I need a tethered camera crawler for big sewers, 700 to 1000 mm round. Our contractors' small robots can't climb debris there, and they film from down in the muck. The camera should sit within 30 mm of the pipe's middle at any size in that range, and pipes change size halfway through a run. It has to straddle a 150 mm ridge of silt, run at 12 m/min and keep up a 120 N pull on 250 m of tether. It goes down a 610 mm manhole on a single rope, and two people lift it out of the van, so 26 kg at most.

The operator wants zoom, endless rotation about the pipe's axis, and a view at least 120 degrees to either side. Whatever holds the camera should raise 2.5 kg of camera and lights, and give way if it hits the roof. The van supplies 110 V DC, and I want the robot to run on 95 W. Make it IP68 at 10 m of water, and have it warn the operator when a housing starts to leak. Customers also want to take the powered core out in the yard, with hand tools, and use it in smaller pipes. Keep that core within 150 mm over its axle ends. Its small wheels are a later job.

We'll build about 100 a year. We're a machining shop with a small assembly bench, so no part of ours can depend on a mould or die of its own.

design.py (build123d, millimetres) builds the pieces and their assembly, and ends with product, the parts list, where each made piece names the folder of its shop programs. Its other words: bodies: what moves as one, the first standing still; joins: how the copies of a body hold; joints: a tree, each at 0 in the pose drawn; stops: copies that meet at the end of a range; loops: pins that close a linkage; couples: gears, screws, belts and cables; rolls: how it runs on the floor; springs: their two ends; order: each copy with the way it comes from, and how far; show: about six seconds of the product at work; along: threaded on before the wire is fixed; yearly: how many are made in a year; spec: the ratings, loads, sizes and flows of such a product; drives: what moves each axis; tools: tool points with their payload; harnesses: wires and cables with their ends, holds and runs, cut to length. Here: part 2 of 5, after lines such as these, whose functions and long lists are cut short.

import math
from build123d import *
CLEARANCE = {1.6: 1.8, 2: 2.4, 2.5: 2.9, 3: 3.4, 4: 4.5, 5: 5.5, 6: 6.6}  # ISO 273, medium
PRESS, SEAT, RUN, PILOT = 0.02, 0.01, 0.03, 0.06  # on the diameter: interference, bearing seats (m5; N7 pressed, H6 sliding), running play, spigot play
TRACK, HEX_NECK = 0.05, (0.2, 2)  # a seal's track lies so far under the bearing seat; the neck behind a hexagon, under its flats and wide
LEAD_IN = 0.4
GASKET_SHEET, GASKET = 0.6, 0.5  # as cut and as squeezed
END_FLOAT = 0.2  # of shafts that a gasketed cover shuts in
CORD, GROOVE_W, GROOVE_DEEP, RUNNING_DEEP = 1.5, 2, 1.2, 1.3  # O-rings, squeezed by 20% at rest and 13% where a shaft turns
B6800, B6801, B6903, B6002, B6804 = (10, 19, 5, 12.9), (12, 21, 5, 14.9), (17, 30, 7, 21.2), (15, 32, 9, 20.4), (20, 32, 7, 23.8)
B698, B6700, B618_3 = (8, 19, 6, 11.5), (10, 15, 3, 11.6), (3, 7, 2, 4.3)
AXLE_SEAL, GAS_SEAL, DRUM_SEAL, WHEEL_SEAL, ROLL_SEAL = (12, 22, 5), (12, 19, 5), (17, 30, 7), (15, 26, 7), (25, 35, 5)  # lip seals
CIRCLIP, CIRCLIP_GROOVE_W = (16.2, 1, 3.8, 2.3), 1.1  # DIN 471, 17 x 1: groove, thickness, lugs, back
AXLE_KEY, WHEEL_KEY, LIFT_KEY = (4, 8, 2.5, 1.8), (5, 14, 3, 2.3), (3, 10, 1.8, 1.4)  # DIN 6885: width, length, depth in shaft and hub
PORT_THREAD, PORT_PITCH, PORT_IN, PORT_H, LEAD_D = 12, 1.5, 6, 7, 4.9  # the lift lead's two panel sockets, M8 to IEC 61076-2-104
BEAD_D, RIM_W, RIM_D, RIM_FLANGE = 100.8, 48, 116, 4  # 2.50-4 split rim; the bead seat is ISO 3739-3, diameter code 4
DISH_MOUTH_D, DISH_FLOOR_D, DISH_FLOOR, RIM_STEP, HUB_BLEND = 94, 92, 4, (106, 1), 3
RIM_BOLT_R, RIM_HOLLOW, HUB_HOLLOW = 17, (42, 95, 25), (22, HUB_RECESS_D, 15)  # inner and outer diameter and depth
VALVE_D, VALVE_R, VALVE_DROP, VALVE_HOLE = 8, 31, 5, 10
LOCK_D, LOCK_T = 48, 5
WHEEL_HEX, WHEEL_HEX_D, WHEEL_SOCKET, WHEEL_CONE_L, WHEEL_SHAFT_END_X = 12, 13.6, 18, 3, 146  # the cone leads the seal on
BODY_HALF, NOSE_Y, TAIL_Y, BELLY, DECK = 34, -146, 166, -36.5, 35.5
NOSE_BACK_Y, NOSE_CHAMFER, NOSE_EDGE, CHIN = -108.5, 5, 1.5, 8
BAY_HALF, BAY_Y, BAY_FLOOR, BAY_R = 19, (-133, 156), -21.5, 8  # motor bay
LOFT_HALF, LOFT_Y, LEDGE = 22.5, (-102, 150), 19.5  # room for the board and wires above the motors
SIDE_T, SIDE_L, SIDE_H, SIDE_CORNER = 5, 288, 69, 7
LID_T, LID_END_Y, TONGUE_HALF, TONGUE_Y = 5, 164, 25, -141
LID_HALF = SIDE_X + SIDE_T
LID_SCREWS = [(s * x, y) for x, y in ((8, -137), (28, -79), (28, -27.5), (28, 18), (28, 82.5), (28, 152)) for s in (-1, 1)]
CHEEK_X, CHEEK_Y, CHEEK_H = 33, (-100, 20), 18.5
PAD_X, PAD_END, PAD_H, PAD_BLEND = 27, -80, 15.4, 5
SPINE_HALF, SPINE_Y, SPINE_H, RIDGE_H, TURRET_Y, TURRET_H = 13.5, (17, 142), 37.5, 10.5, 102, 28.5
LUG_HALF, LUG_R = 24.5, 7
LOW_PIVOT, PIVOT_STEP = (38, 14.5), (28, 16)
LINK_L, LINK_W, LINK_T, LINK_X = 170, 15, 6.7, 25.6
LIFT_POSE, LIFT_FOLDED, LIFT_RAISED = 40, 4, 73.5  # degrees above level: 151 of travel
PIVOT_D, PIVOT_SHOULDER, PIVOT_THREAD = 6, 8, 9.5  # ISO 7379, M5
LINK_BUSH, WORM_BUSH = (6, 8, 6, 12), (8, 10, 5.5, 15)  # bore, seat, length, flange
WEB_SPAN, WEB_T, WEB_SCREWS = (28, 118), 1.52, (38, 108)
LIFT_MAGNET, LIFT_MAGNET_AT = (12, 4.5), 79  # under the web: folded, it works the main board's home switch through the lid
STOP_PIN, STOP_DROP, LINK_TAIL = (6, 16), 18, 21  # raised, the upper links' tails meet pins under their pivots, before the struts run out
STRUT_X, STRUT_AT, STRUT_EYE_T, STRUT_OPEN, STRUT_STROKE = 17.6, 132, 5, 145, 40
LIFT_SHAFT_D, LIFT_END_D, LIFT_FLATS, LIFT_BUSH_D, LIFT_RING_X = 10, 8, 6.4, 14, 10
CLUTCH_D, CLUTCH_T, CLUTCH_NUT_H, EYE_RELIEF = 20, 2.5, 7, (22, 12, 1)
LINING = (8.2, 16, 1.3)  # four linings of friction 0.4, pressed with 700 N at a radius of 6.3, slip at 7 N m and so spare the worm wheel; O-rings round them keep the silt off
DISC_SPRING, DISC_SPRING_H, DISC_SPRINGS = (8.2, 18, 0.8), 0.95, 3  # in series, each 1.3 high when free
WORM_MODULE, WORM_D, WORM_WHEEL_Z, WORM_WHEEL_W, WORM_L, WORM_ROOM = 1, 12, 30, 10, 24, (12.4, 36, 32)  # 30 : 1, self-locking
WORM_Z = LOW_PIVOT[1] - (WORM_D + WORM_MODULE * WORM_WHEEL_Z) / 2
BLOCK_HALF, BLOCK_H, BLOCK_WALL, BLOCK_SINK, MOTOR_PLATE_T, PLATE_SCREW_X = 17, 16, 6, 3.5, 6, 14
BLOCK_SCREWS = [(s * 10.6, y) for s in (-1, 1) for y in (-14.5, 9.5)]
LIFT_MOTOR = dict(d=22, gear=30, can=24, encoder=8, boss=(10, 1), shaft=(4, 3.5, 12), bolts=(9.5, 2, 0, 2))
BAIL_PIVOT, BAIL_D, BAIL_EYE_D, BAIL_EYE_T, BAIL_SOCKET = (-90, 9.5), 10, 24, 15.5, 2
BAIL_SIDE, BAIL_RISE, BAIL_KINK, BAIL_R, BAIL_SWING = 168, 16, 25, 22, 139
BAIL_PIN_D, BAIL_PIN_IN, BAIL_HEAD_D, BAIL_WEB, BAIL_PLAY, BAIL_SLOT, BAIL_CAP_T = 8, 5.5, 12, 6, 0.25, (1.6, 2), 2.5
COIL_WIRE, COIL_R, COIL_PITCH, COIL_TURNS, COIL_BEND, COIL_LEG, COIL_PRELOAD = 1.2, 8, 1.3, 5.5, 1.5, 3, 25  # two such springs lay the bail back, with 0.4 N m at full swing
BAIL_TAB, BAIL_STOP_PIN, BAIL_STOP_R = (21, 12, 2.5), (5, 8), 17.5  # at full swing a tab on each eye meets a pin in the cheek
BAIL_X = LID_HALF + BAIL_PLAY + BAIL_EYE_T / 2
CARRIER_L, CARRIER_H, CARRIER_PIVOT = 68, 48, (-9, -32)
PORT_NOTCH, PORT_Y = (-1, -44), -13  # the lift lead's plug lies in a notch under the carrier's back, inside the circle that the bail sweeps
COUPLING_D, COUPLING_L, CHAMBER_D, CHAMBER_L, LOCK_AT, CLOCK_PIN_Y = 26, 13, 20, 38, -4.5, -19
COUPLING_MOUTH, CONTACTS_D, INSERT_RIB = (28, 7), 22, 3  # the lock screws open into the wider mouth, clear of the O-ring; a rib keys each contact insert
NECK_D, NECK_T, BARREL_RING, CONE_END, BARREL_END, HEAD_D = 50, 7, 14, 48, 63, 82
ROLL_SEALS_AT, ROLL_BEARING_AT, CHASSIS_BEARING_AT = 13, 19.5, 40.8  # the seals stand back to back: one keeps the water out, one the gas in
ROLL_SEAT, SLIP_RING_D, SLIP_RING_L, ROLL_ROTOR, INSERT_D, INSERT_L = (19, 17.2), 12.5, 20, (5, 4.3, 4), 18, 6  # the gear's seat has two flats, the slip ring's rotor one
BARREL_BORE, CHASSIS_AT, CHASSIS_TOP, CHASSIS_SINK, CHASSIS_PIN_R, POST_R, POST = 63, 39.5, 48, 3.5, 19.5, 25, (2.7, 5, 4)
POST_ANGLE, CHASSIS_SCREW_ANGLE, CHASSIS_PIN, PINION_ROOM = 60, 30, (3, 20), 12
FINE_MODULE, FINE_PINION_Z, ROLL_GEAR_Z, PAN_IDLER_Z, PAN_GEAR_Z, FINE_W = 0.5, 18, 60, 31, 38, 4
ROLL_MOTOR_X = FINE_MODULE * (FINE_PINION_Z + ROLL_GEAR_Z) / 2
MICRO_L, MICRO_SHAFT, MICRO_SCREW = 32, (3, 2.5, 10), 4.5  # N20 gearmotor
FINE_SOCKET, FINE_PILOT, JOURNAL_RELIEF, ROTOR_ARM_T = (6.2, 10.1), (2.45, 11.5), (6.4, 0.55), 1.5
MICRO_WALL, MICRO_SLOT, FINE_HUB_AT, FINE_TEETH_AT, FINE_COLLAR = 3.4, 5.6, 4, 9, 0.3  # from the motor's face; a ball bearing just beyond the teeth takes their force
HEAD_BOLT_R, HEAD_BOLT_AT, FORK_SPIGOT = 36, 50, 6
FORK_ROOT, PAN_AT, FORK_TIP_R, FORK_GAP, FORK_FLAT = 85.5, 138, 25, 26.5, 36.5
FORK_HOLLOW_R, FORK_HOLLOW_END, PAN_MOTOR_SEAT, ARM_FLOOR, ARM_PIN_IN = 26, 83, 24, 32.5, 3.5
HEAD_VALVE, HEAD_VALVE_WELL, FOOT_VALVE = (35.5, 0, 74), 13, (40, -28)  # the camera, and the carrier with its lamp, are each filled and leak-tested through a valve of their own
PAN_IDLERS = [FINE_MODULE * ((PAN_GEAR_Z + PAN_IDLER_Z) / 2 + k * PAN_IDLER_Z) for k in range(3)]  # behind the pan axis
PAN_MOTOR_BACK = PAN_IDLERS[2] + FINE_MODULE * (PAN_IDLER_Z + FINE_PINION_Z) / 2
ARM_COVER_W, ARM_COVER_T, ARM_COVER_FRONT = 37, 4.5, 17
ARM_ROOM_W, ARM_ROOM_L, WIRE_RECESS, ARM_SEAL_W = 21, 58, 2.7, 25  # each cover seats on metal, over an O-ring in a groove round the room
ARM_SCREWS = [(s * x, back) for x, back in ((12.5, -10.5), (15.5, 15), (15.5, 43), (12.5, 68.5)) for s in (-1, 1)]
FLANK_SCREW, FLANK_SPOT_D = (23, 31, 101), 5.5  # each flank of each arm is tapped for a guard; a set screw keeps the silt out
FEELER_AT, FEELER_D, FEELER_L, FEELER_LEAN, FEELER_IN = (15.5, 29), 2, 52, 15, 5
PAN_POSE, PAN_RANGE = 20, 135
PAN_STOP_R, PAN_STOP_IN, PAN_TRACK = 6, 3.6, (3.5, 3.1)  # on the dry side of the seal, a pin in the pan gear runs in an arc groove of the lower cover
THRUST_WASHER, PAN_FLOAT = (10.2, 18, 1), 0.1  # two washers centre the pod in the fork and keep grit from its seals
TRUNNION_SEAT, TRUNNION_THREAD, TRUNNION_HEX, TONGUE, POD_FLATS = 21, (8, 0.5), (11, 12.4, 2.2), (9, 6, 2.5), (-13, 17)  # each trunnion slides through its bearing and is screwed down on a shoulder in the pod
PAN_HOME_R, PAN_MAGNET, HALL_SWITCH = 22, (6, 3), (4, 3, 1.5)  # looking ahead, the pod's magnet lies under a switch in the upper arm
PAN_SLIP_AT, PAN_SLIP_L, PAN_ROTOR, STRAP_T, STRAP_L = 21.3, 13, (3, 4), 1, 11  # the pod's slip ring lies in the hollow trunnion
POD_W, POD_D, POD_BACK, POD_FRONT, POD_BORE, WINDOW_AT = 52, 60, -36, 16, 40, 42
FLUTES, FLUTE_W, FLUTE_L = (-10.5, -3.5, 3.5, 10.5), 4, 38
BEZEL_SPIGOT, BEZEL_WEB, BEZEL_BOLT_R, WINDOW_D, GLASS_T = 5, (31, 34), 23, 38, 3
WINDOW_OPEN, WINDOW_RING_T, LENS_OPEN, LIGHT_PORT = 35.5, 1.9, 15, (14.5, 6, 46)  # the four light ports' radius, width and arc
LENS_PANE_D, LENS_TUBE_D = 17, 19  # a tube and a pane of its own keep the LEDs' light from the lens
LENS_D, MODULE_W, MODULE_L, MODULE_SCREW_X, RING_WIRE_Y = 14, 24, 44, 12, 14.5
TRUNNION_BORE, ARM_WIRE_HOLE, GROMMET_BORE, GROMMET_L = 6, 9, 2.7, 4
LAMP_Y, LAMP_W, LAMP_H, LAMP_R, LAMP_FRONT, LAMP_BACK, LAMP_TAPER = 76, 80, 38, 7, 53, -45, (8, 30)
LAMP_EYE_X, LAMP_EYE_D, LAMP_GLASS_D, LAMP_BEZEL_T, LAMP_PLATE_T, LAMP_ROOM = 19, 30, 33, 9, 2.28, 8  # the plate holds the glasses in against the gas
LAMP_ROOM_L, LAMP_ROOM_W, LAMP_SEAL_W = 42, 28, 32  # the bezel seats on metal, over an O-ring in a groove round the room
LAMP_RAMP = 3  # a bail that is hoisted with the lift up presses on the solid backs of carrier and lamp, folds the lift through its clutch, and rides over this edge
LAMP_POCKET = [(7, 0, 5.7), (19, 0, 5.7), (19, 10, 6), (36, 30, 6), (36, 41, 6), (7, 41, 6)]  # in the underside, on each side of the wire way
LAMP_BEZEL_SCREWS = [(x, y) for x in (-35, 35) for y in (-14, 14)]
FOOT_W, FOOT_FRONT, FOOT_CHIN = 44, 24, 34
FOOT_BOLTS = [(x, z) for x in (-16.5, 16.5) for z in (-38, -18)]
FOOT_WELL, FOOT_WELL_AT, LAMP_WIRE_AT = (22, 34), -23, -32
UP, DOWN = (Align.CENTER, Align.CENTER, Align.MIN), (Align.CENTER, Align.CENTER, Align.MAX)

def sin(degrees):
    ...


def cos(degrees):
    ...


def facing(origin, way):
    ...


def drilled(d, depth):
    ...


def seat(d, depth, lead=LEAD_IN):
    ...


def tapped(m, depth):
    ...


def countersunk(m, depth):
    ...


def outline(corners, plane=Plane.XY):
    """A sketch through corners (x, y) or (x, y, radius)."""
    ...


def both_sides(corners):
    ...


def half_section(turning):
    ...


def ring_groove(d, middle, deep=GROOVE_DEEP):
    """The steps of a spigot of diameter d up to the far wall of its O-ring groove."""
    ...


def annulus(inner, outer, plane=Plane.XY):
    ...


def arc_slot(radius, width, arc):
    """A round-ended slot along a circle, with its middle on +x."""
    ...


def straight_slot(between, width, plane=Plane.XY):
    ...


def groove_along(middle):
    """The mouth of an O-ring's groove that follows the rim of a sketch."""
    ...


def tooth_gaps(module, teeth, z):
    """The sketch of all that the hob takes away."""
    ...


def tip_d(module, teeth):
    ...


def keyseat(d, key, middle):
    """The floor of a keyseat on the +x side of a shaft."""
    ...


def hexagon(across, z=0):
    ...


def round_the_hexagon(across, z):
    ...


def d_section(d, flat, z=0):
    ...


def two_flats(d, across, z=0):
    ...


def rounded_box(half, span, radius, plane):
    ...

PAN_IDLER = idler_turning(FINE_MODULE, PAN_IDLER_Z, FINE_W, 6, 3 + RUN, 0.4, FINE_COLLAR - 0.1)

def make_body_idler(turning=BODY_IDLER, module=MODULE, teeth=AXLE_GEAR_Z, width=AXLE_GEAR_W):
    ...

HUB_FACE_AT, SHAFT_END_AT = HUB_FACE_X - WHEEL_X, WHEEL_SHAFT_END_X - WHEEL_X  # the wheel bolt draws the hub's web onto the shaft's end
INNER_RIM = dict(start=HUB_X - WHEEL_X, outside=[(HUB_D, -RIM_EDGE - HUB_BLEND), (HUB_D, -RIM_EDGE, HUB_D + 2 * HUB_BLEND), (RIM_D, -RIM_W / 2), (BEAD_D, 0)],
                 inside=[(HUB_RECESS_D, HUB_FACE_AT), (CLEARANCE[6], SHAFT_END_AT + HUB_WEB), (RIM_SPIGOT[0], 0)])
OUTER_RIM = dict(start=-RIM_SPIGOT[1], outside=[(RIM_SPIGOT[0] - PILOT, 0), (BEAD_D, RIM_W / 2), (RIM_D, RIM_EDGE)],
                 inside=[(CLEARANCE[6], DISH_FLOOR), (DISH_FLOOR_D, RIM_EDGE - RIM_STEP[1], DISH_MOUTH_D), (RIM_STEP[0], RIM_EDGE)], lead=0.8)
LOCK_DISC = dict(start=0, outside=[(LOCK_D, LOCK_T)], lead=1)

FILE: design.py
def make_inner_rim():
    with BuildPart() as rim:
        revolve(half_section(INNER_RIM), Axis.Z)
        extrude(hexagon(WHEEL_HEX, HUB_FACE_AT), WHEEL_SOCKET, mode=Mode.SUBTRACT)
        with Locations(Pos(0, 0, HUB_FACE_AT) * Rot(180, 0, 0)):
            drilled(WHEEL_HEX + 0.2, SHAFT_END_AT - HUB_FACE_AT)
        extrude(annulus(*RIM_HOLLOW[:2]), -RIM_HOLLOW[2], mode=Mode.SUBTRACT)
        extrude(annulus(*HUB_HOLLOW[:2], Plane.XY.offset(HUB_FACE_AT)), HUB_HOLLOW[2], mode=Mode.SUBTRACT)
        with Locations((BEAD_D / 2, 0)):
            Box(20, VALVE_HOLE, VALVE_DROP + VALVE_HOLE / 2, align=DOWN, mode=Mode.SUBTRACT)  # the valve's notch
        with PolarLocations(RIM_BOLT_R, 4, 45):
            tapped(5, 13.5)
    return rim.part


def make_outer_rim():
    with BuildPart() as rim:
        revolve(half_section(OUTER_RIM), Axis.Z)
        with Locations((0, 0, DISH_FLOOR)):
            with PolarLocations(RIM_BOLT_R, 4, 45):
                countersunk(5, DISH_FLOOR)
            with Locations((VALVE_R, 0)):
                drilled(VALVE_HOLE, DISH_FLOOR)
    return rim.part


def make_lock_disc():
    with BuildPart() as disc:
        revolve(half_section(LOCK_DISC), Axis.Z)
        with Locations((0, 0, LOCK_T)):
            countersunk(6, LOCK_T)
    return disc.part


# ---- Lift
HIGH_PIVOT = (LOW_PIVOT[0] + PIVOT_STEP[0], LOW_PIVOT[1] + PIVOT_STEP[1])
LIFT_STOP = (HIGH_PIVOT[0], HIGH_PIVOT[1] - STOP_DROP)
TURRET_RISE = TURRET_H - RIDGE_H
LID_PORT, LID_PORT_WAY = (0, TURRET_Y + TURRET_RISE / 2, RIDGE_H + TURRET_RISE / 2), (0, -cos(45), sin(45))
BAIL_START = BAIL_EYE_D / 2 - BAIL_SOCKET
BAIL_KNEE = Vector(0, BAIL_START + BAIL_SIDE + BAIL_R * math.tan(math.radians(BAIL_KINK / 2)), 0)
BAIL_TOP = BAIL_KNEE + Vector(0, cos(BAIL_KINK), sin(BAIL_KINK)) * (BAIL_R * math.tan(math.radians(BAIL_KINK / 2)) + BAIL_RISE + BAIL_R)
BAIL_REST = math.degrees(math.asin((TURRET_H + BAIL_D / 2 - BAIL_PIVOT[1]) / BAIL_TOP.length) - math.atan2(BAIL_TOP.Z, BAIL_TOP.Y))  # it lies on the turret
BAIL_STOP_ANGLE = BAIL_REST + BAIL_SWING + 180 + math.degrees(math.asin((BAIL_TAB[1] + BAIL_STOP_PIN[0]) / 2 / BAIL_STOP_R))
BAIL_STOP = (BAIL_PIVOT[0] + BAIL_STOP_R * cos(BAIL_STOP_ANGLE), BAIL_PIVOT[1] + BAIL_STOP_R * sin(BAIL_STOP_ANGLE))
BAIL_STOP_IN = BAIL_STOP_PIN[1] - BAIL_TAB[2]
MOTOR_CHANNEL, LEAD_WELL = (9.8, (53, 138), 6), (9.8, (117, 138), 18.5)  # half width, span, depth


def make_lid():
    lug = (HIGH_PIVOT[0] - LUG_R, HIGH_PIVOT[0] + LUG_R)
    with BuildPart() as lid:
        # The spine: worm wheel's hood, the upper links' lug, the motor's ridge and the socket's turret
        plan = [(SPINE_HALF, SPINE_Y[0]), (SPINE_HALF, lug[0], 5), (LUG_HALF, lug[0]), (LUG_HALF, lug[1]), (SPINE_HALF, lug[1], 5), (SPINE_HALF, SPINE_Y[1], 4)]
        extrude(outline(both_sides(plan)), SPINE_H)
        side = [(SPINE_Y[0], 0), (SPINE_Y[0], SPINE_H, 8), (lug[1], SPINE_H, LUG_R), (lug[1], RIDGE_H), (TURRET_Y, RIDGE_H, 6), (TURRET_Y + TURRET_RISE, TURRET_H), (SPINE_Y[1], TURRET_H), (SPINE_Y[1], 0)]
        extrude(outline(side, Plane.YZ), LID_HALF, both=True, mode=Mode.INTERSECT)
        plate = [(TONGUE_HALF, TONGUE_Y, BAY_R), (TONGUE_HALF, NOSE_BACK_Y + 2.5, 5), (BODY_HALF - 4, CHEEK_Y[0], 5), (LID_HALF, CHEEK_Y[0]), (LID_HALF, SIDE_L / 2), (BODY_HALF, LID_END_Y, 4)]
        extrude(outline(both_sides(plate)), LID_T)
        cheek = [(CHEEK_Y[0], 0), (CHEEK_Y[0], CHEEK_H, 9), (CHEEK_Y[1], CHEEK_H, 9), (CHEEK_Y[1], 0)]
        for x in (CHEEK_X, -LID_HALF):
            extrude(outline(cheek, Plane.YZ.offset(x)), LID_HALF - CHEEK_X)
        # Pads inside the cheeks take the bail's screws, and the folded links rest on them
        for x in (PAD_X, -CHEEK_X):
            extrude(outline([*cheek[:2], (PAD_END, CHEEK_H), (PAD_END, 0)], Plane.YZ.offset(x)), CHEEK_X - PAD_X)
        with Locations((0, PAD_END, PAD_H)):
            Box(2 * CHEEK_X, PAD_END - CHEEK_Y[0], CHEEK_H, align=(Align.CENTER, Align.MAX, Align.MIN), mode=Mode.SUBTRACT)
        with Locations((0, PAD_END, LID_T)), GridLocations(2 * (CHEEK_X - PAD_BLEND), 0, 2, 1):
            Cylinder(PAD_BLEND, CHEEK_H, align=UP, mode=Mode.SUBTRACT)
        wide, long, deep = WORM_ROOM
        extrude(rounded_box(wide / 2, (LOW_PIVOT[0] - long / 2, LOW_PIVOT[0] + long / 2), 5, Plane.XY), deep, mode=Mode.SUBTRACT)
        for half, span, depth in (MOTOR_CHANNEL, LEAD_WELL):
            extrude(rounded_box(half, span, 5, Plane.XY), depth, mode=Mode.SUBTRACT)
        for s in (-1, 1):
            with Locations(facing((s * SPINE_HALF, *LOW_PIVOT), (s, 0, 0))):
                seat(LIFT_BUSH_D, SPINE_HALF)
            with Locations(facing((s * LUG_HALF, *HIGH_PIVOT), (s, 0, 0))):
                tapped(5, PIVOT_THREAD + 1.5)
            with Locations(facing((s * LID_HALF, *BAIL_PIVOT), (s, 0, 0))):
                seat(BAIL_PIN_D, BAIL_PIN_IN)
                drilled(4, LID_HALF - PAD_X)  # M4
            with Locations(facing((s * LID_HALF, *BAIL_STOP), (s, 0, 0))):
                seat(BAIL_STOP_PIN[0] - PRESS, BAIL_STOP_IN)
            with Locations(facing((s * LUG_HALF, *LIFT_STOP), (s, 0, 0))):
                seat(STOP_PIN[0] - PRESS, STOP_PIN[1] / 2)
        with BuildSketch(Plane.XY.offset(LID_T)), Locations((0, LOW_PIVOT[0])), GridLocations(2 * (LINK_X + LINK_T), 0, 2, 1):
            RectangleRounded(*EYE_RELIEF[:2], 3.5)  # room for the clutches
        extrude(amount=-EYE_RELIEF[2], mode=Mode.SUBTRACT)
        with Locations(facing(LID_PORT, LID_PORT_WAY)):
            drilled(PORT_THREAD, PORT_IN + 3)
            drilled(PORT_THREAD - PORT_PITCH, 16)
        with Locations(*[(x, y, LID_T) for x, y in LID_SCREWS]):
            countersunk(3, LID_T)
        with Locations(*[facing((x, LOW_PIVOT[0] + y, 0), (0, 0, -1)) for x, y in BLOCK_SCREWS]):
            tapped(3, 10)
    return lid.part


def make_lid_gasket():
    with BuildPart() as gasket:
        extrude(outline(both_sides([(TONGUE_HALF, TONGUE_Y, BAY_R), (TONGUE_HALF, NOSE_BACK_Y + 2.5), (BODY_HALF, CHEEK_Y[0] + 3), (BODY_HALF, LID_END_Y, 4)])), GASKET_SHEET)
        extrude(rounded_box(BAY_HALF, BAY_Y, BAY_R, Plane.XY), GASKET_SHEET, mode=Mode.SUBTRACT)
        extrude(rounded_box(LOFT_HALF, LOFT_Y, BAY_R, Plane.XY), GASKET_SHEET, mode=Mode.SUBTRACT)
        with Locations(*LID_SCREWS):
            Hole(CLEARANCE[3] / 2)
    return gasket.part


# Worm block and motor plate: origin on the worm's axis, in its middle for the block and at the face toward the block for the plate, z toward the motor, y up
BLOCK_END = WORM_L / 2 + 1.1


def block_section(z):
    return outline(both_sides([(BLOCK_HALF, -WORM_Z - BLOCK_H, 2), (BLOCK_HALF, -WORM_Z)]), Plane.XY.offset(z))


def make_worm_block():
    with BuildPart() as block:
        extrude(block_section(BLOCK_END), -2 * BLOCK_END - BLOCK_WALL)
        with Locations((0, 0, BLOCK_END)):
            drilled(WORM_BUSH[3] + 0.5, 2 * BLOCK_END)
            Box(WORM_WHEEL_W + 1, -WORM_Z, 2 * BLOCK_END, align=(Align.CENTER, Align.MIN, Align.MAX), mode=Mode.SUBTRACT)
            with GridLocations(2 * PLATE_SCREW_X, 0, 2, 1):
                tapped(2.5, 7)
        with Locations((0, 0, -BLOCK_END)):
            drilled(WORM_BUSH[1], BLOCK_WALL)
        with Locations(*[facing((x, -WORM_Z, z), (0, 1, 0)) for x, z in BLOCK_SCREWS]):
            drilled(3.2, BLOCK_H)
        with Locations(*[facing((x, -WORM_Z - BLOCK_H, z), (0, -1, 0)) for x, z in BLOCK_SCREWS]):
            drilled(6, BLOCK_SINK)
    return block.part


def make_motor_plate():
    radius, count, first, screw = LIFT_MOTOR["bolts"]
    with BuildPart() as plate:
        extrude(block_section(0), MOTOR_PLATE_T)
        with Locations(Rot(180, 0, 0)):
            seat(WORM_BUSH[1], MOTOR_PLATE_T)
            with PolarLocations(radius, count, first):
                countersunk(screw, MOTOR_PLATE_T)
            with GridLocations(2 * PLATE_SCREW_X, 0, 2, 1):
                drilled(CLEARANCE[2.5], MOTOR_PLATE_T)
    return plate.part


CLUTCH_X, LIFT_NUT_X = LINK_X - CLUTCH_T, LINK_X + LINK_T + CLUTCH_T
SPRING_SEAT_X, LIFT_FLATS_X = CLUTCH_X - DISC_SPRINGS * DISC_SPRING_H, CLUTCH_X - 0.4
LIFT_HALF = [(LIFT_SHAFT_D - PRESS, WORM_ROOM[0] / 2 - 0.2), *ring_groove(LIFT_SHAFT_D - 0.05, LIFT_RING_X, RUNNING_DEEP), (LIFT_SHAFT_D - 0.05, SPRING_SEAT_X),
             (LIFT_END_D - RUN, LIFT_NUT_X - 0.4), (4.6, LIFT_NUT_X + 0.7), (6, LIFT_NUT_X + CLUTCH_NUT_H)]
LIFT_SHAFT = dict(start=-LIFT_HALF[-1][1], outside=[(d, -end) for (d, _), (_, end) in zip(LIFT_HALF[:0:-1], LIFT_HALF[-2::-1])] + LIFT_HALF, lead=0.6)


def make_lift_shaft():
    with BuildPart() as shaft:
        revolve(half_section(LIFT_SHAFT), Axis.Z)
        extrude(keyseat(LIFT_SHAFT_D, LIFT_KEY, 0), LIFT_KEY[0], mode=Mode.SUBTRACT)
        with Locations(*[(s * (LIFT_FLATS / 2 + 2), 0, t * (LIFT_FLATS_X + 10)) for s in (-1, 1) for t in (-1, 1)]):
            Box(4, LIFT_END_D, 20, mode=Mode.SUBTRACT)  # flats that drive the clutch plates
    return shaft.part


LIFT_BUSH = dict(start=WORM_ROOM[0] / 2 - SPINE_HALF - 0.1, outside=[(LIFT_BUSH_D + 2 * PRESS, 0), (18, 1)], inside=[(LIFT_SHAFT_D, 1)], lead=0.3)
CLUTCH_PLATE = dict(start=0, outside=[(CLUTCH_D, CLUTCH_T)], lead=0.2)
SPACER_L, SPACER_FLOOR = LINK_X - STRUT_X - STRUT_EYE_T / 2 - 0.1, PIVOT_THREAD - LINK_T
STRUT_SPACER = dict(start=0, outside=[(10, SPACER_L)], inside=[(5.1, SPACER_L)], lead=0.3)


def make_lift_bush():
    with BuildPart() as bush:
        revolve(half_section(LIFT_BUSH), Axis.Z)
    return bush.part


def make_strut_spacer():
    with BuildPart() as spacer:
        revolve(half_section(STRUT_SPACER), Axis.Z)
        with Locations((0, 0, SPACER_L)):
            drilled(PIVOT_D + 0.1, SPACER_L - SPACER_FLOOR)  # the screw's shoulder seats here
    return spacer.part


def make_clutch_plate():
    with BuildPart() as plate:
        revolve(half_section(CLUTCH_PLATE), Axis.Z)
        extrude(two_flats(LIFT_END_D, LIFT_FLATS + PILOT), CLUTCH_T, mode=Mode.SUBTRACT)
    return plate.part


def make_lower_link():
    """Origin on the lower pivot, in the link's middle plane; x along it, the web's side toward +y."""
    with BuildPart() as link:
        with BuildSketch() as side:
            SlotCenterPoint((LINK_L / 2, 0), (LINK_L, 0), LINK_W)
            Circle(CLUTCH_D / 2)
            fillet(side.vertices().filter_by_position(Axis.X, 1, CLUTCH_D), 8)
        extrude(amount=LINK_T / 2, both=True)
        with Locations((0, 0, -LINK_T / 2), (0, 0, LINK_T / 2)):
            Box(CLUTCH_D + 2, CLUTCH_D + 2, 2 * LINING[2], mode=Mode.SUBTRACT)  # the linings are bonded here
        with Locations((LINK_L, 0)):
            Hole(LINK_BUSH[1] / 2)
        chamfer(link.edges().group_by(Axis.Z)[0] + link.edges().group_by(Axis.Z)[-1], LEAD_IN)
        Hole(LIFT_END_D / 2)
        with Locations(*[facing((x, LINK_W / 2, 0), (0, 1, 0)) for x in WEB_SCREWS]):
            tapped(3, 7.5)
    return link.part


def make_upper_link():
    edge = STOP_DROP * cos(LIFT_RAISED) - STOP_PIN[0] / 2  # the side of the tail that meets the stop pin
    with BuildPart() as link:
        with BuildSketch() as side:
            SlotCenterPoint((LINK_L / 2, 0), (LINK_L, 0), LINK_W)
            add(outline([(0, edge), (-LINK_TAIL, edge, 2), (-LINK_TAIL, -LINK_W / 2, 6), (0, -LINK_W / 2)]))
            fillet(side.vertices().sort_by_distance((-LINK_W / 2, edge, 0))[0], 5)
        extrude(amount=LINK_T / 2, both=True)
        with Locations((0, 0), (LINK_L, 0)):
            Hole(LINK_BUSH[1] / 2)
        chamfer(link.edges().group_by(Axis.Z)[0] + link.edges().group_by(Axis.Z)[-1], LEAD_IN)
        with Locations((STRUT_AT, 0)):
            Hole(5 / 2)  # M5, for the strut's pin
    return link.part


WEB_HOLES = [(x, s * (LINK_X + LINK_T / 2)) for x in WEB_SCREWS for s in (-1, 1)]


def make_link_web():
    with BuildPart() as web:
        with BuildSketch():
            with Locations((sum(WEB_SPAN) / 2, 0)):
                RectangleRounded(WEB_SPAN[1] - WEB_SPAN[0], 2 * (LINK_X + LINK_T), 3)
            with Locations(*WEB_HOLES, (LIFT_MAGNET_AT, 0)):
                Circle(CLEARANCE[3] / 2, mode=Mode.SUBTRACT)
        extrude(amount=WEB_T)
    return web.part


def make_bail():
    """The lowering arm; origin on its pivot."""
    side = [Vector(BAIL_X, BAIL_START, 0), BAIL_KNEE + (BAIL_X, 0, 0), BAIL_TOP + (BAIL_X, 0, 0)]
    corners = side + [Vector(-p.X, p.Y, p.Z) for p in side[::-1]]
    with BuildPart() as bail:
        with BuildLine():
            at = corners[0]
            for a, b, c in zip(corners, corners[1:], corners[2:]):
                come, go = (b - a).normalized(), (c - b).normalized()
                back = BAIL_R * math.tan(math.radians(come.get_angle(go) / 2))
                Line(at, b - come * back)
                TangentArc(b - come * back, at := b + go * back, tangent=come)
            Line(at, corners[-1])
        with BuildSketch(Plane(origin=corners[0], z_dir=(0, 1, 0))):
            Circle(BAIL_D / 2)
        sweep()
    return bail.part


# The bail's eye, pin and cap are measured from the cheek's outer face
COIL_AT, BAIL_CAP_AT = BAIL_PLAY + BAIL_WEB, BAIL_EYE_T + 2 * BAIL_PLAY
BAIL_EYE = dict(start=BAIL_PLAY, outside=[(2 * BAIL_TAB[0], BAIL_PLAY + BAIL_TAB[2]), (BAIL_EYE_D, BAIL_PLAY + BAIL_EYE_T)], inside=[(BAIL_PIN_D + 0.2, BAIL_PLAY + BAIL_EYE_T)])
BAIL_PIN = dict(start=-BAIL_PIN_IN, outside=[(BAIL_PIN_D + RUN, COIL_AT + BAIL_PLAY), (BAIL_HEAD_D, BAIL_CAP_AT)], inside=[(4.2, BAIL_CAP_AT)])
BAIL_CAP = dict(start=BAIL_CAP_AT, outside=[(BAIL_EYE_D, BAIL_CAP_AT + BAIL_CAP_T)], lead=0.2)
COIL_FOOT, COIL_TAIL = math.degrees(math.atan(COIL_BEND / COIL_R)), math.degrees(math.asin(COIL_BEND / (COIL_R - COIL_BEND)))  # how far round the spring's legs lie beyond its coils


def make_bail_eye():
    with BuildPart() as eye:
        revolve(half_section(BAIL_EYE), Axis.Z)
        with BuildSketch() as side:
            Circle(BAIL_EYE_D / 2)
            Rectangle(BAIL_EYE_D, BAIL_TAB[1], align=(Align.MAX, Align.CENTER))
            fillet(side.vertices().filter_by_position(Axis.X, -BAIL_EYE_D / 2, 0), 3.5)
        extrude(amount=BAIL_CAP_AT, mode=Mode.INTERSECT)
        with Locations(facing((BAIL_EYE_D / 2, 0, BAIL_X - LID_HALF), (1, 0, 0))):
            drilled(BAIL_D + 0.1, BAIL_SOCKET)
        with Locations((0, 0, BAIL_PLAY + BAIL_EYE_T)):
            seat(2 * COIL_R + 2, BAIL_EYE_T - BAIL_WEB)  # the spring lies in here
        with Locations((-math.hypot(COIL_R, COIL_BEND), 0, COIL_AT)):
            drilled(1.5, BAIL_WEB)  # for the spring's leg
    return eye.part


def make_bail_pin():
    with BuildPart() as pin:
        revolve(half_section(BAIL_PIN), Axis.Z)
        with Locations((0, 0, BAIL_CAP_AT)):
            Box(BAIL_HEAD_D, *BAIL_SLOT, align=DOWN, mode=Mode.SUBTRACT)  # for the spring's other leg
    return pin.part

def make_bail_cap():
    with BuildPart() as cap:
        revolve(half_section(BAIL_CAP), Axis.Z)
        with Locations((0, 0, BAIL_CAP_AT + BAIL_CAP_T)):
            countersunk(4, BAIL_CAP_T)
    return cap.part


def make_right_bail_spring():
    """Origin on the floor of the eye's recess; one leg goes down into the eye, the other inward into the pin's slot."""
    top, wall = COIL_BEND + COIL_TURNS * COIL_PITCH, COIL_WIRE + 0.2
    with BuildPart() as spring:
        extrude(annulus(2 * COIL_R - wall, 2 * COIL_R + wall, Plane.XY.offset(COIL_BEND - wall / 2)), COIL_TURNS * COIL_PITCH + wall)
        with BuildLine(Plane.YZ.offset(-COIL_R)) as foot:
            JernArc((0, COIL_BEND), (1, 0), COIL_BEND, -90)
            Line((COIL_BEND, 0), (COIL_BEND, -COIL_LEG))
        with BuildLine(Plane.XY.offset(top)) as tail:
            bend = JernArc((COIL_R, 0), (0, 1), COIL_BEND, 90 + COIL_TAIL)
            Line(bend @ 1, bend @ 1 + (bend % 1) * COIL_LEG)
        for leg in (foot, tail):
            path = Wire(leg.line.edges())
            with BuildSketch(Plane(origin=path @ 0, z_dir=path % 0)):
                Circle(COIL_WIRE / 2)
            sweep(path=path)
    return spring.part


def make_left_bail_spring():
    with BuildPart() as spring:
        add(make_right_bail_spring())
        mirror(about=Plane.XZ, mode=Mode.REPLACE)
    return spring.part


def make_carrier():
    low = CARRIER_PIVOT
    with BuildPart() as carrier:
        Box(2 * LUG_HALF, CARRIER_H, CARRIER_L, align=DOWN)
        fillet(carrier.edges().filter_by(Axis.X).group_by(Axis.Z)[0].sort_by(Axis.Y)[-1], 12)
        notch = [(*PORT_NOTCH, 3.5), (-CARRIER_H, PORT_NOTCH[1]), (-CARRIER_H, -CARRIER_L), (PORT_NOTCH[0], -CARRIER_L)]
        extrude(outline(notch, Plane.YZ), LUG_HALF, both=True, mode=Mode.SUBTRACT)
        seat(*COUPLING_MOUTH)
        with Locations((0, 0, -COUPLING_MOUTH[1])):
            seat(COUPLING_D, COUPLING_L + 0.2 - COUPLING_MOUTH[1], 0.6)
        drilled(CONTACTS_D, COUPLING_L + INSERT_L)
        with Locations((0, -CONTACTS_D / 2)):
            drilled(INSERT_RIB, COUPLING_L + INSERT_L)
        drilled(CHAMBER_D, CHAMBER_L)
        with Locations(Pos(0, PORT_Y, PORT_NOTCH[1]) * Rot(180, 0, 0)):
            drilled(PORT_THREAD, PORT_IN + 3)
            drilled(PORT_THREAD - PORT_PITCH, 20)  # it opens into the chamber's side
        with Locations((0, CLOCK_PIN_Y)):
            drilled(3 - PRESS, 6)
        for s in (-1, 1):
            with Locations(*[facing((s * LUG_HALF, y, z), (s, 0, 0)) for y, z in (low, (low[0] + PIVOT_STEP[1], low[1] - PIVOT_STEP[0]))]):
                tapped(5, PIVOT_THREAD + 1.5)
            with Locations(facing((s * LUG_HALF, 0, LOCK_AT), (s, 0, 0))):
                drilled(4, LUG_HALF - CHAMBER_D / 2)  # M4, for the screws that lock the camera
        with Locations(*[facing((x, CARRIER_H / 2, z), (0, 1, 0)) for x, z in FOOT_BOLTS]):
            tapped(4, 8.5)
        with Locations(facing((0, CARRIER_H / 2, LAMP_WIRE_AT), (0, 1, 0))):
            drilled(8, CARRIER_H / 2)
    return carrier.part


# ---- Camera
ROLL_GEAR_AT, ROLL_TEETH_AT, ROLL_CLIP_AT = ROLL_BEARING_AT + B6804[2], CHASSIS_TOP - FINE_TEETH_AT - FINE_W, CHASSIS_BEARING_AT + B6903[2]
JOURNAL_AT = FINE_TEETH_AT + FINE_W + FINE_COLLAR
ROLL_FLOOR, SPINDLE_END, HEAD_BOARD_AT = CHASSIS_TOP - JOURNAL_AT, ROLL_CLIP_AT + CIRCLIP_GROOVE_W + 1.2, CHASSIS_TOP + POST[2]
COUPLING_RING_AT, LOCK_GROOVE_D = -10, 22.5
SPINDLE = dict(start=-COUPLING_L, outside=[*ring_groove(COUPLING_D - PILOT, COUPLING_RING_AT), (COUPLING_D - PILOT, LOCK_AT - 2.1), (LOCK_GROOVE_D, LOCK_AT + 2.1), (COUPLING_MOUTH[0] - PILOT, 0), (NECK_D, NECK_T),
                                           (ROLL_SEAL[0] - TRACK, ROLL_BEARING_AT - 2), (ROLL_SEAL[0] - TRACK, ROLL_BEARING_AT, 22.5), (B6804[0] - SEAT, ROLL_GEAR_AT), (ROLL_SEAT[0] - RUN, CHASSIS_BEARING_AT),
                                           (B6903[0] - SEAT, ROLL_CLIP_AT), (CIRCLIP[0], ROLL_CLIP_AT + CIRCLIP_GROOVE_W), (B6903[0] - SEAT, SPINDLE_END)],
               inside=[(INSERT_D, INSERT_L - COUPLING_L), (SLIP_RING_D, SPINDLE_END)], least=2)


def make_spindle():
    """Its bearings and gear slide on against shoulders, and one circlip holds them; the seals run on a hardened track."""
    with BuildPart() as spindle:
        revolve(half_section(SPINDLE), Axis.Z)
        with Locations(*[(s * (ROLL_SEAT[1] - RUN + 4) / 2, 0, ROLL_GEAR_AT) for s in (-1, 1)]):
            Box(4, ROLL_SEAT[0], CHASSIS_BEARING_AT - ROLL_GEAR_AT, align=UP, mode=Mode.SUBTRACT)
        with Locations(Pos(0, CLOCK_PIN_Y) * Rot(180, 0, 0)):
            drilled(3.1, 4.5)
        with Locations((0, -INSERT_D / 2, INSERT_L - COUPLING_L)):
            drilled(INSERT_RIB, INSERT_L)
    return spindle.part


# The roll gear's hub is the spacer between the two inner rings
ROLL_GEAR = dict(start=ROLL_GEAR_AT, outside=[(23, ROLL_TEETH_AT), (tip_d(FINE_MODULE, ROLL_GEAR_Z), ROLL_TEETH_AT + FINE_W), (21, CHASSIS_BEARING_AT)], lead=0.2)
FINE_PINION = dict(start=FINE_HUB_AT, outside=[(5, FINE_TEETH_AT), (tip_d(FINE_MODULE, FINE_PINION_Z), FINE_TEETH_AT + FINE_W), (4, JOURNAL_AT), (B618_3[0] - SEAT, JOURNAL_AT + B618_3[2])], lead=0.2)


def make_roll_gear():
    with BuildPart() as gear:
        revolve(half_section(ROLL_GEAR), Axis.Z)
        extrude(tooth_gaps(FINE_MODULE, ROLL_GEAR_Z, ROLL_TEETH_AT), FINE_W, mode=Mode.SUBTRACT)
        extrude(two_flats(*ROLL_SEAT), CHASSIS_BEARING_AT, mode=Mode.SUBTRACT)
    return gear.part


def make_head_pinion():
    """It slides on the motor's flatted shaft and ends in a journal."""
    with BuildPart() as pinion:
        revolve(half_section(FINE_PINION), Axis.Z)
        extrude(tooth_gaps(FINE_MODULE, FINE_PINION_Z, FINE_TEETH_AT), FINE_W, mode=Mode.SUBTRACT)
        extrude(d_section(MICRO_SHAFT[0] + RUN, MICRO_SHAFT[1] + RUN), FINE_SOCKET[1], mode=Mode.SUBTRACT)
        Cylinder((MICRO_SHAFT[0] + RUN) / 2, FINE_SOCKET[0], align=UP, mode=Mode.SUBTRACT)
        with Locations(Pos((MICRO_SHAFT[1] - MICRO_SHAFT[0]) / 2, 0) * Rot(180, 0, 0)):
            drilled(*FINE_PILOT)
    return pinion.part


def pinion_bearing_seat():
    seat(B618_3[1] - SEAT, B618_3[2], 0.2)
    drilled(JOURNAL_RELIEF[0], B618_3[2] + JOURNAL_RELIEF[1])


def micro_motor_holes(depth):
    drilled(4.1, depth)
    with GridLocations(2 * MICRO_SCREW, 0, 2, 1):
        drilled(CLEARANCE[1.6], depth)


BARREL = dict(start=NECK_T + 0.5, outside=[(NECK_D, BARREL_RING), (NECK_D + 4, CONE_END, HEAD_D), (HEAD_D, BARREL_END)],
              inside=[(ROLL_SEAL[1], ROLL_SEALS_AT + ROLL_SEAL[2]), (B6804[1] - SEAT, ROLL_GEAR_AT), (28, ROLL_FLOOR), (33, CHASSIS_AT), (BARREL_BORE, BARREL_END)])
CHASSIS_PIN_AT = HEAD_BOARD_AT - END_FLOAT - CHASSIS_PIN[1]


def make_barrel():
    with BuildPart() as barrel:
        revolve(half_section(BARREL), Axis.Z)
        with Locations((ROLL_MOTOR_X, 0, ROLL_FLOOR)):
            Cylinder(PINION_ROOM / 2, CHASSIS_AT - ROLL_FLOOR, align=UP, mode=Mode.SUBTRACT)
            pinion_bearing_seat()
        with Locations((0, 0, CHASSIS_AT)):
            with PolarLocations(POST_R, 3, CHASSIS_SCREW_ANGLE):
                tapped(3, 8)
            with Locations((0, CHASSIS_PIN_R)):
                drilled(CHASSIS_PIN[0] - PRESS, CHASSIS_AT - CHASSIS_PIN_AT)
        with BuildSketch(), PolarLocations(HEAD_BOLT_R + 5, 4, 45):
            SlotCenterToCenter(10, 7)  # notches for the fork's screws
        extrude(amount=HEAD_BOLT_AT, mode=Mode.SUBTRACT)
        with PolarLocations(HEAD_BOLT_R, 4, 45):
            Hole(CLEARANCE[3] / 2)
    return barrel.part


HEAD_CHASSIS = dict(start=CHASSIS_AT, outside=[(BARREL_BORE - PILOT, CHASSIS_TOP)], inside=[(26, CHASSIS_BEARING_AT), (B6903[1] - SEAT, CHASSIS_TOP)])


def make_head_chassis():
    """It centres in the barrel, and carries the front roll bearing, the roll motor and the board."""
    back = Plane(origin=(ROLL_MOTOR_X, 0, CHASSIS_AT), x_dir=(0, 1, 0), z_dir=(0, 0, -1))
    with BuildPart() as plate:
        revolve(half_section(HEAD_CHASSIS), Axis.Z)
        extrude(straight_slot(2 * MICRO_SCREW, MICRO_SLOT, back), CHASSIS_AT + MICRO_WALL - CHASSIS_TOP, mode=Mode.SUBTRACT)
        with Locations(back):
            micro_motor_holes(CHASSIS_TOP - CHASSIS_AT)
        with Locations((0, 0, CHASSIS_TOP)):
            with PolarLocations(POST_R, 3, CHASSIS_SCREW_ANGLE):
                drilled(6, CHASSIS_SINK)
                drilled(CLEARANCE[3], CHASSIS_TOP - CHASSIS_AT)
            with PolarLocations(POST_R, 3, POST_ANGLE):
                tapped(2.5, 5.5)
            with Locations((0, CHASSIS_PIN_R)):
                drilled(CHASSIS_PIN[0] + RUN, CHASSIS_TOP - CHASSIS_AT)
    return plate.part


def make_rotor_arm():
    """It swings on the chassis's pin and straddles the rotor's flat, so that it turns the rotor and leaves it free to float."""
    with BuildPart() as arm:
        with BuildSketch():
            SlotCenterPoint((0, CHASSIS_PIN_R / 2), (0, CHASSIS_PIN_R), 11)
            with Locations((0, CHASSIS_PIN_R)):
                Circle((CHASSIS_PIN[0] + 0.2) / 2, mode=Mode.SUBTRACT)
            with Locations(((ROLL_ROTOR[1] - ROLL_ROTOR[0]) / 2, 3)):
                Rectangle(ROLL_ROTOR[1] + 0.2, 10, align=(Align.CENTER, Align.MAX), mode=Mode.SUBTRACT)
        extrude(amount=ROTOR_ARM_T)
    return arm.part


FORK_END = PAN_AT + FORK_TIP_R
FORK = dict(start=BARREL_END - FORK_SPIGOT, outside=[*ring_groove(BARREL_BORE - PILOT, BARREL_END - FORK_SPIGOT / 2), (BARREL_BORE - PILOT, BARREL_END), (HEAD_D, FORK_END - 13), (HEAD_D, FORK_END, HEAD_D - 20)])
FLANK_SCREWS = [facing((s * FLANK_SCREW[0], t * FLANK_SCREW[1], FLANK_SCREW[2]), (s, 0, 0)) for s in (1, -1) for t in (1, -1)]


def arm_face(side, height=FORK_FLAT):
    """The upper (1) or lower (-1) arm from outside: origin on the pan axis, y to the rear."""
    return Plane(origin=(0, side * height, PAN_AT), x_dir=(side, 0, 0), z_dir=(0, side, 0))


def arm_room(plane, width=ARM_ROOM_W):
    with BuildSketch(plane) as room:
        SlotCenterPoint((0, ARM_ROOM_L / 2), (0, ARM_ROOM_L), width)
    return room.sketch


def flatted_room(radius, flats, z):
    """A round pocket between two heights, with corners that a long end mill leaves."""
    with BuildSketch(Plane.XY.offset(z)) as room:
        Circle(radius)
        with Locations((0, sum(flats) / 2)):
            Rectangle(4 * radius, flats[1] - flats[0], mode=Mode.INTERSECT)
        fillet([v for v in room.vertices() if abs(v.Y) > 1], 8)
    return room.sketch


def make_fork():
    with BuildPart() as fork:
        revolve(half_section(FORK), Axis.Z)
        extrude(rounded_box(FORK_GAP, (FORK_ROOT, 2 * FORK_END), 8, Plane.YZ), HEAD_D, both=True, mode=Mode.SUBTRACT)
        tips = [(HEAD_D / 2 + 1, 0), (HEAD_D / 2 + 1, FORK_ROOT), (FORK_TIP_R - 3, FORK_END - 0.5, FORK_TIP_R)]
        extrude(outline(both_sides(tips), Plane.XZ), HEAD_D, both=True, mode=Mode.INTERSECT)
        extrude(flatted_room(FORK_HOLLOW_R, (-PAN_MOTOR_SEAT, HEAD_D), FORK_HOLLOW_END), -FORK_HOLLOW_END, mode=Mode.SUBTRACT)  # for the wires and the motors
        with Locations(facing(HEAD_VALVE, (1, 0, 0))):
            Cylinder(HEAD_VALVE_WELL / 2, HEAD_D, align=UP, mode=Mode.SUBTRACT)
            drilled(5, HEAD_VALVE[0])  # M5
        with Locations(*FLANK_SCREWS):
            Cylinder(FLANK_SPOT_D / 2, HEAD_D, align=UP, mode=Mode.SUBTRACT)
            tapped(4, 6.5)
        with Locations(Pos(0, 0, BARREL_END) * Rot(180, 0, 0)), PolarLocations(HEAD_BOLT_R, 4, 45):
            tapped(3, 8)
        for side in (1, -1):
            extrude(arm_room(arm_face(side, ARM_FLOOR)), HEAD_D, mode=Mode.SUBTRACT)  # wires above, gears below
            floor = arm_face(side, FORK_FLAT - GROOVE_DEEP)
            extrude(arm_room(floor, ARM_SEAL_W + GROOVE_W) - arm_room(floor, ARM_SEAL_W - GROOVE_W), HEAD_D, mode=Mode.SUBTRACT)
            with Locations(arm_face(side)):
                Box(HEAD_D, 2 * FORK_END, 10, align=UP, mode=Mode.SUBTRACT)
                with Locations(*ARM_SCREWS):
                    tapped(2, 6.5)
            with Locations(arm_face(side, ARM_FLOOR)):
                seat(B6700[1] - SEAT, B6700[2], 0.3)
                drilled(B6700[0] + 2 * RUNNING_DEEP, B6700[2] + GROOVE_W)
                drilled(B6700[0] + 0.2, ARM_FLOOR - FORK_GAP)
        with Locations(arm_face(1)):
            with Locations((0, PAN_MOTOR_BACK)):
                drilled(ARM_WIRE_HOLE, FORK_FLAT - 20)
            with Locations((0, STRAP_L, ARM_FLOOR - FORK_FLAT)):
                drilled(3 - PRESS, ARM_PIN_IN)
            with Locations(FEELER_AT):
                tapped(FEELER_D, FEELER_IN + 1)
        with Locations(arm_face(-1, ARM_FLOOR)):
            with Locations(*[(0, back) for back in PAN_IDLERS]):
                drilled(3 - PRESS, ARM_PIN_IN)
        under_motor = Plane(arm_face(-1, ARM_FLOOR).location * Pos(0, PAN_MOTOR_BACK))
        extrude(straight_slot(2 * MICRO_SCREW, MICRO_SLOT, under_motor), PAN_MOTOR_SEAT + MICRO_WALL - ARM_FLOOR, mode=Mode.SUBTRACT)
        with Locations(under_motor):
            micro_motor_holes(ARM_FLOOR - PAN_MOTOR_SEAT)
    return fork.part


PAN_TEETH_AT, GEAR_RECESS = PAN_MOTOR_SEAT + FINE_TEETH_AT, PAN_MOTOR_SEAT + JOURNAL_AT - FORK_FLAT


def arm_cover(recess):
    with BuildPart() as cover:
        extrude(outline(both_sides([(ARM_COVER_W / 2, -ARM_COVER_FRONT, 12), (ARM_COVER_W / 2, PAN_AT - BARREL_END - 0.5, 5)])), ARM_COVER_T)
        chamfer(cover.edges().group_by(Axis.Z)[-1], 0.7)
        extrude(arm_room(Plane.XY), recess, mode=Mode.SUBTRACT)
        with Locations(*[(x, y, ARM_COVER_T) for x, y in ARM_SCREWS]):
            countersunk(2, ARM_COVER_T)
    return cover.part


def make_lower_arm_cover():
    reach = PAN_RANGE - math.degrees((PAN_TRACK[0] - 3) / 2 / PAN_STOP_R)
    with BuildPart() as cover:
        add(arm_cover(GEAR_RECESS))
        with BuildSketch():
            add(arc_slot(PAN_STOP_R, PAN_TRACK[0], 2 * reach), rotation=90)
        extrude(amount=PAN_TRACK[1], mode=Mode.SUBTRACT)
        with Locations(*[Pos(0, back, GEAR_RECESS) * Rot(180, 0, 0) for back in PAN_IDLERS]):
            seat(3 + RUN, 1.8, 0.3)  # the idlers' pins locate the cover
        with Locations(Pos(0, PAN_MOTOR_BACK, GEAR_RECESS) * Rot(180, 0, 0)):
            pinion_bearing_seat()
    return cover.part


def make_upper_arm_cover():
    with BuildPart() as cover:
        add(arm_cover(WIRE_RECESS))
        with Locations(FEELER_AT):
            Hole(CLEARANCE[FEELER_D] / 2)
    return cover.part


def make_rotor_strap():
    """Of rubber: it holds the slip ring's rotor to a pin, and puts no side load on it."""
    with BuildPart() as strap:
        with BuildSketch():
            SlotCenterPoint((0, STRAP_L / 2), (0, STRAP_L), 7)
            with Locations((0, 0), (0, STRAP_L)):
                Circle(2.8 / 2, mode=Mode.SUBTRACT)
        extrude(amount=STRAP_T)
    return strap.part


# Trunnions are measured from the pod's middle; their collars stand clear of the bearings
TRUNNION_STEPS, TRUNNION_END, PAN_GEAR_END = [(B6700[0] - SEAT, ARM_FLOOR + END_FLOAT), (10.8, PAN_TEETH_AT)], PAN_TEETH_AT + TRUNNION_HEX[2], PAN_TEETH_AT + FINE_W
HOLLOW_TRUNNION = dict(start=POD_FLATS[1], outside=[(TRUNNION_THREAD[0], TRUNNION_SEAT - 1.1), (7.3, TRUNNION_SEAT), *TRUNNION_STEPS, (TRUNNION_HEX[1], TRUNNION_END)], inside=[(5, TRUNNION_END)], lead=0.3)
GEARED_TRUNNION = dict(start=TRUNNION_SEAT - TONGUE[2], outside=[(TONGUE[0] + 0.2, TRUNNION_SEAT), (TONGUE[0] + 0.2, TRUNNION_SEAT + LEAD_IN, B6700[0] - SEAT), *TRUNNION_STEPS,
                                                                 (tip_d(FINE_MODULE, PAN_GEAR_Z), PAN_GEAR_END)], lead=0.3)
TRUNNION_SCREW_AT = PAN_GEAR_END - 3.2


def make_hollow_trunnion():
    with BuildPart() as pin:
        revolve(half_section(HOLLOW_TRUNNION), Axis.Z)
        extrude(round_the_hexagon(TRUNNION_HEX[0], PAN_TEETH_AT), TRUNNION_HEX[2], mode=Mode.SUBTRACT)
        with Locations((0, 0, TRUNNION_END)):
            drilled(TRUNNION_BORE, TRUNNION_END - PAN_SLIP_AT)
    return pin.part


def make_geared_trunnion():
    long, wide, deep = TONGUE
    with BuildPart() as pin:
        revolve(half_section(GEARED_TRUNNION), Axis.Z)
        extrude(tooth_gaps(FINE_MODULE, PAN_GEAR_Z, PAN_TEETH_AT), FINE_W, mode=Mode.SUBTRACT)
        with BuildSketch(Plane.XY.offset(TRUNNION_SEAT)):  # the tongue that turns the pod
            Circle(B6700[0])
            SlotOverall(long - RUN, wide - RUN, mode=Mode.SUBTRACT)
        extrude(amount=-deep, mode=Mode.SUBTRACT)
        with Locations((0, 0, PAN_GEAR_END)):
            drilled(6, PAN_GEAR_END - TRUNNION_SCREW_AT)
            drilled(3.2, PAN_GEAR_END)
            with Locations((0, PAN_STOP_R)):
                drilled(3 - PRESS, PAN_STOP_IN)
                drilled(2.8, PAN_STOP_IN + 0.6)
    return pin.part


def make_pan_idler():
    return make_body_idler(PAN_IDLER, FINE_MODULE, PAN_IDLER_Z, FINE_W)


POD = dict(start=POD_BACK, outside=[(POD_D - 12, POD_BACK + 6, POD_D), (POD_D, POD_FRONT - 3), (POD_D, POD_FRONT, POD_D - 6)])
POD_FLOOR, THRUST_WASHER_AT = POD_BACK + 3, FORK_GAP - PAN_FLOAT - THRUST_WASHER[2]


def make_pod():
    with BuildPart() as pod:
        revolve(half_section(POD), Axis.Z)
        Box(POD_W, POD_W, 4 * POD_D, mode=Mode.INTERSECT)
        for s in (-1, 1):
            with BuildSketch(Plane.YZ.offset(s * POD_W / 2)):
                with Locations(*[(y, (POD_BACK + POD_FRONT) / 2 + 1) for y in FLUTES]):
                    SlotOverall(FLUTE_L, FLUTE_W, rotation=90)
            extrude(amount=1, both=True, mode=Mode.SUBTRACT)
            with Locations(facing((0, s * THRUST_WASHER_AT, 0), (0, s, 0))):
                Cylinder((THRUST_WASHER[1] + 0.2) / 2, THRUST_WASHER[2], align=UP, mode=Mode.SUBTRACT)
                drilled(B6700[0] + 2 * GROOVE_DEEP, GROOVE_W)
                drilled(B6700[0], THRUST_WASHER_AT - TRUNNION_SEAT)
        with Locations(facing((0, TRUNNION_SEAT, 0), (0, 1, 0))):
            drilled(TRUNNION_THREAD[0], TRUNNION_SEAT)
        below = Plane.XZ.offset(TRUNNION_SEAT)
        extrude(straight_slot(TONGUE[0] - TONGUE[1], TONGUE[1], below), -TONGUE[2] - END_FLOAT, mode=Mode.SUBTRACT)
        with Locations(below):
            drilled(3, TRUNNION_SEAT)  # M3
        with Locations(facing((0, POD_W / 2, -PAN_HOME_R), (0, 1, 0))):
            drilled(PAN_MAGNET[0] + 0.1, PAN_MAGNET[1] + 0.5)  # the glue covers the magnet
        extrude(flatted_room(POD_BORE / 2 - 0.25, POD_FLATS, POD_FLOOR), POD_FRONT - POD_FLOOR, mode=Mode.SUBTRACT)
        with Locations((0, 0, POD_FRONT)):
            seat(POD_BORE, BEZEL_SPIGOT + END_FLOAT)
            with PolarLocations(BEZEL_BOLT_R, 4, 45):
                tapped(2, 5.5)
    return pod.part


BEZEL_RING_AT, BEZEL_BOLT_AT = POD_FRONT - BEZEL_SPIGOT / 2, 31.5
BEZEL = dict(start=POD_FRONT - BEZEL_SPIGOT, outside=[*ring_groove(POD_BORE - PILOT, BEZEL_RING_AT), (POD_BORE - PILOT, POD_FRONT), (POD_W, WINDOW_AT)],
             inside=[(35, BEZEL_WEB[0]), (LENS_D + 0.1, WINDOW_AT - GLASS_T), (WINDOW_D + 0.1, WINDOW_AT - GROOVE_W), (WINDOW_D + 2 * GROOVE_DEEP, WINDOW_AT)], lead=0.3)


def make_bezel():
    with BuildPart() as bezel:
        revolve(half_section(BEZEL), Axis.Z)
        extrude(annulus(LENS_TUBE_D, WINDOW_OPEN, Plane.XY.offset(BEZEL_WEB[1])), WINDOW_AT, mode=Mode.SUBTRACT)
        with Locations((0, 0, WINDOW_AT)), PolarLocations(BEZEL_BOLT_R, 4, 45):
            drilled(4, WINDOW_AT - BEZEL_BOLT_AT)
            drilled(CLEARANCE[2], WINDOW_AT - POD_FRONT)
        with Locations((0, 0, WINDOW_AT)), PolarLocations(BEZEL_BOLT_R, 4):
            tapped(2, 5)
        with Locations((0, 0, BEZEL_WEB[1])):
            with GridLocations(2 * MODULE_SCREW_X, 0, 2, 1):
                drilled(CLEARANCE[2], 3)
            with Locations((0, RING_WIRE_Y - 1)):
                drilled(7, 3)
    return bezel.part


def make_window_ring():
    port = arc_slot(*LIGHT_PORT)
    with BuildPart() as ring:
        with BuildSketch():
            Circle(POD_W / 2)
            Circle(LENS_OPEN / 2, mode=Mode.SUBTRACT)
            with PolarLocations(0, 4, 45):
                add(port, mode=Mode.SUBTRACT)
        extrude(amount=WINDOW_RING_T)
        with Locations((0, 0, WINDOW_RING_T)), PolarLocations(BEZEL_BOLT_R, 4):
            countersunk(2, WINDOW_RING_T)
    return ring.part


# ---- Lamp
FOOT_SPAN = (CARRIER_H / 2 + GASKET, LAMP_Y - LAMP_H / 2 - GASKET)
LAMP_BOLT_SINK = 8


def foot_well(y):
    return rounded_box(FOOT_WELL[0] / 2, (FOOT_WELL_AT - FOOT_WELL[1] / 2, FOOT_WELL_AT + FOOT_WELL[1] / 2), 6, Plane.XZ.offset(-y))


def make_lamp_foot():
    low, high = FOOT_SPAN
    with BuildPart() as foot:
        extrude(outline([(low, LAMP_BACK), (low, -0.5), (low + 2, -0.5), (low + 2, 9), (FOOT_CHIN, FOOT_FRONT), (high, FOOT_FRONT), (high, LAMP_BACK)], Plane.YZ), FOOT_W / 2, both=True)
        extrude(foot_well(high), high - low, mode=Mode.SUBTRACT)
        with Locations(*[facing((x, high, z), (0, 1, 0)) for x, z in FOOT_BOLTS]):
            drilled(CLEARANCE[4], high - low)
        with Locations(facing((FOOT_W / 2, *FOOT_VALVE), (1, 0, 0))):
            drilled(5, FOOT_W / 2)  # M5
    return foot.part


def make_foot_gasket():
    with BuildPart() as gasket:
        extrude(rounded_box(FOOT_W / 2, (LAMP_BACK, -0.5), 1, Plane.XY), GASKET_SHEET)
        extrude(Rot(-90, 0, 0) * foot_well(0), GASKET_SHEET, dir=(0, 0, 1), mode=Mode.SUBTRACT)
        with Locations(*FOOT_BOLTS):
            Hole(CLEARANCE[4] / 2)
    return gasket.part


LAMP_BOARD_SCREWS = [(0, -9.5), (0, 9.5)]


def make_lamp_housing():
    with BuildPart() as housing:
        with BuildSketch(Plane.XY.offset(LAMP_BACK)):
            RectangleRounded(LAMP_W, LAMP_H, LAMP_R)
        extrude(amount=LAMP_FRONT - LAMP_BACK)
        plan = [(FOOT_W / 2, LAMP_BACK, 3), (FOOT_W / 2, LAMP_TAPER[0], 10), (LAMP_W / 2 + 1, LAMP_TAPER[1]), (LAMP_W / 2 + 1, LAMP_FRONT)]
        extrude(outline(both_sides(plan), Plane.XZ), LAMP_H, both=True, mode=Mode.INTERSECT)
        extrude(outline([(LAMP_H / 2 - LAMP_RAMP, LAMP_BACK), (LAMP_H / 2, LAMP_BACK), (LAMP_H / 2, LAMP_BACK + LAMP_RAMP)], Plane.YZ), LAMP_W, both=True, mode=Mode.SUBTRACT)
        front = Plane.XY.offset(LAMP_FRONT)
        extrude(straight_slot(LAMP_ROOM_L, LAMP_ROOM_W, front), -LAMP_ROOM, mode=Mode.SUBTRACT)
        extrude(groove_along(straight_slot(LAMP_ROOM_L, LAMP_SEAL_W, front)), GROOVE_DEEP, dir=(0, 0, -1), mode=Mode.SUBTRACT)
        extrude(foot_well(LAMP_H / 2 - 4), LAMP_H, mode=Mode.SUBTRACT)
        for s in (-1, 1):
            extrude(outline([(s * x, z, r) for x, z, r in LAMP_POCKET], Plane.XZ.offset(4 - LAMP_H / 2)), LAMP_H, mode=Mode.SUBTRACT)
        with Locations((0, 0, LAMP_FRONT - LAMP_ROOM)):
            drilled(10, LAMP_FRONT - LAMP_ROOM + 8)  # wire way
            with Locations(*LAMP_BOARD_SCREWS):
                tapped(2.5, 5.5)
        with Locations(*[(x, y, LAMP_FRONT) for x, y in LAMP_BEZEL_SCREWS]):
            tapped(3, 7.5)
        with Locations(*[facing((x, LAMP_H / 2, z), (0, 1, 0)) for x, z in FOOT_BOLTS]):
            drilled(7.5, LAMP_BOLT_SINK)
            drilled(CLEARANCE[4], LAMP_H)
    return housing.part


def make_lamp_plate(thickness=LAMP_PLATE_T, eye=LAMP_EYE_D):
    with BuildPart() as plate:
        with BuildSketch():
            RectangleRounded(LAMP_W, LAMP_H, LAMP_R)
            with GridLocations(2 * LAMP_EYE_X, 0, 2, 1):
                Circle(eye / 2, mode=Mode.SUBTRACT)
            with Locations(*LAMP_BEZEL_SCREWS):
                Circle(CLEARANCE[3] / 2, mode=Mode.SUBTRACT)
        extrude(amount=thickness)
    return plate.part
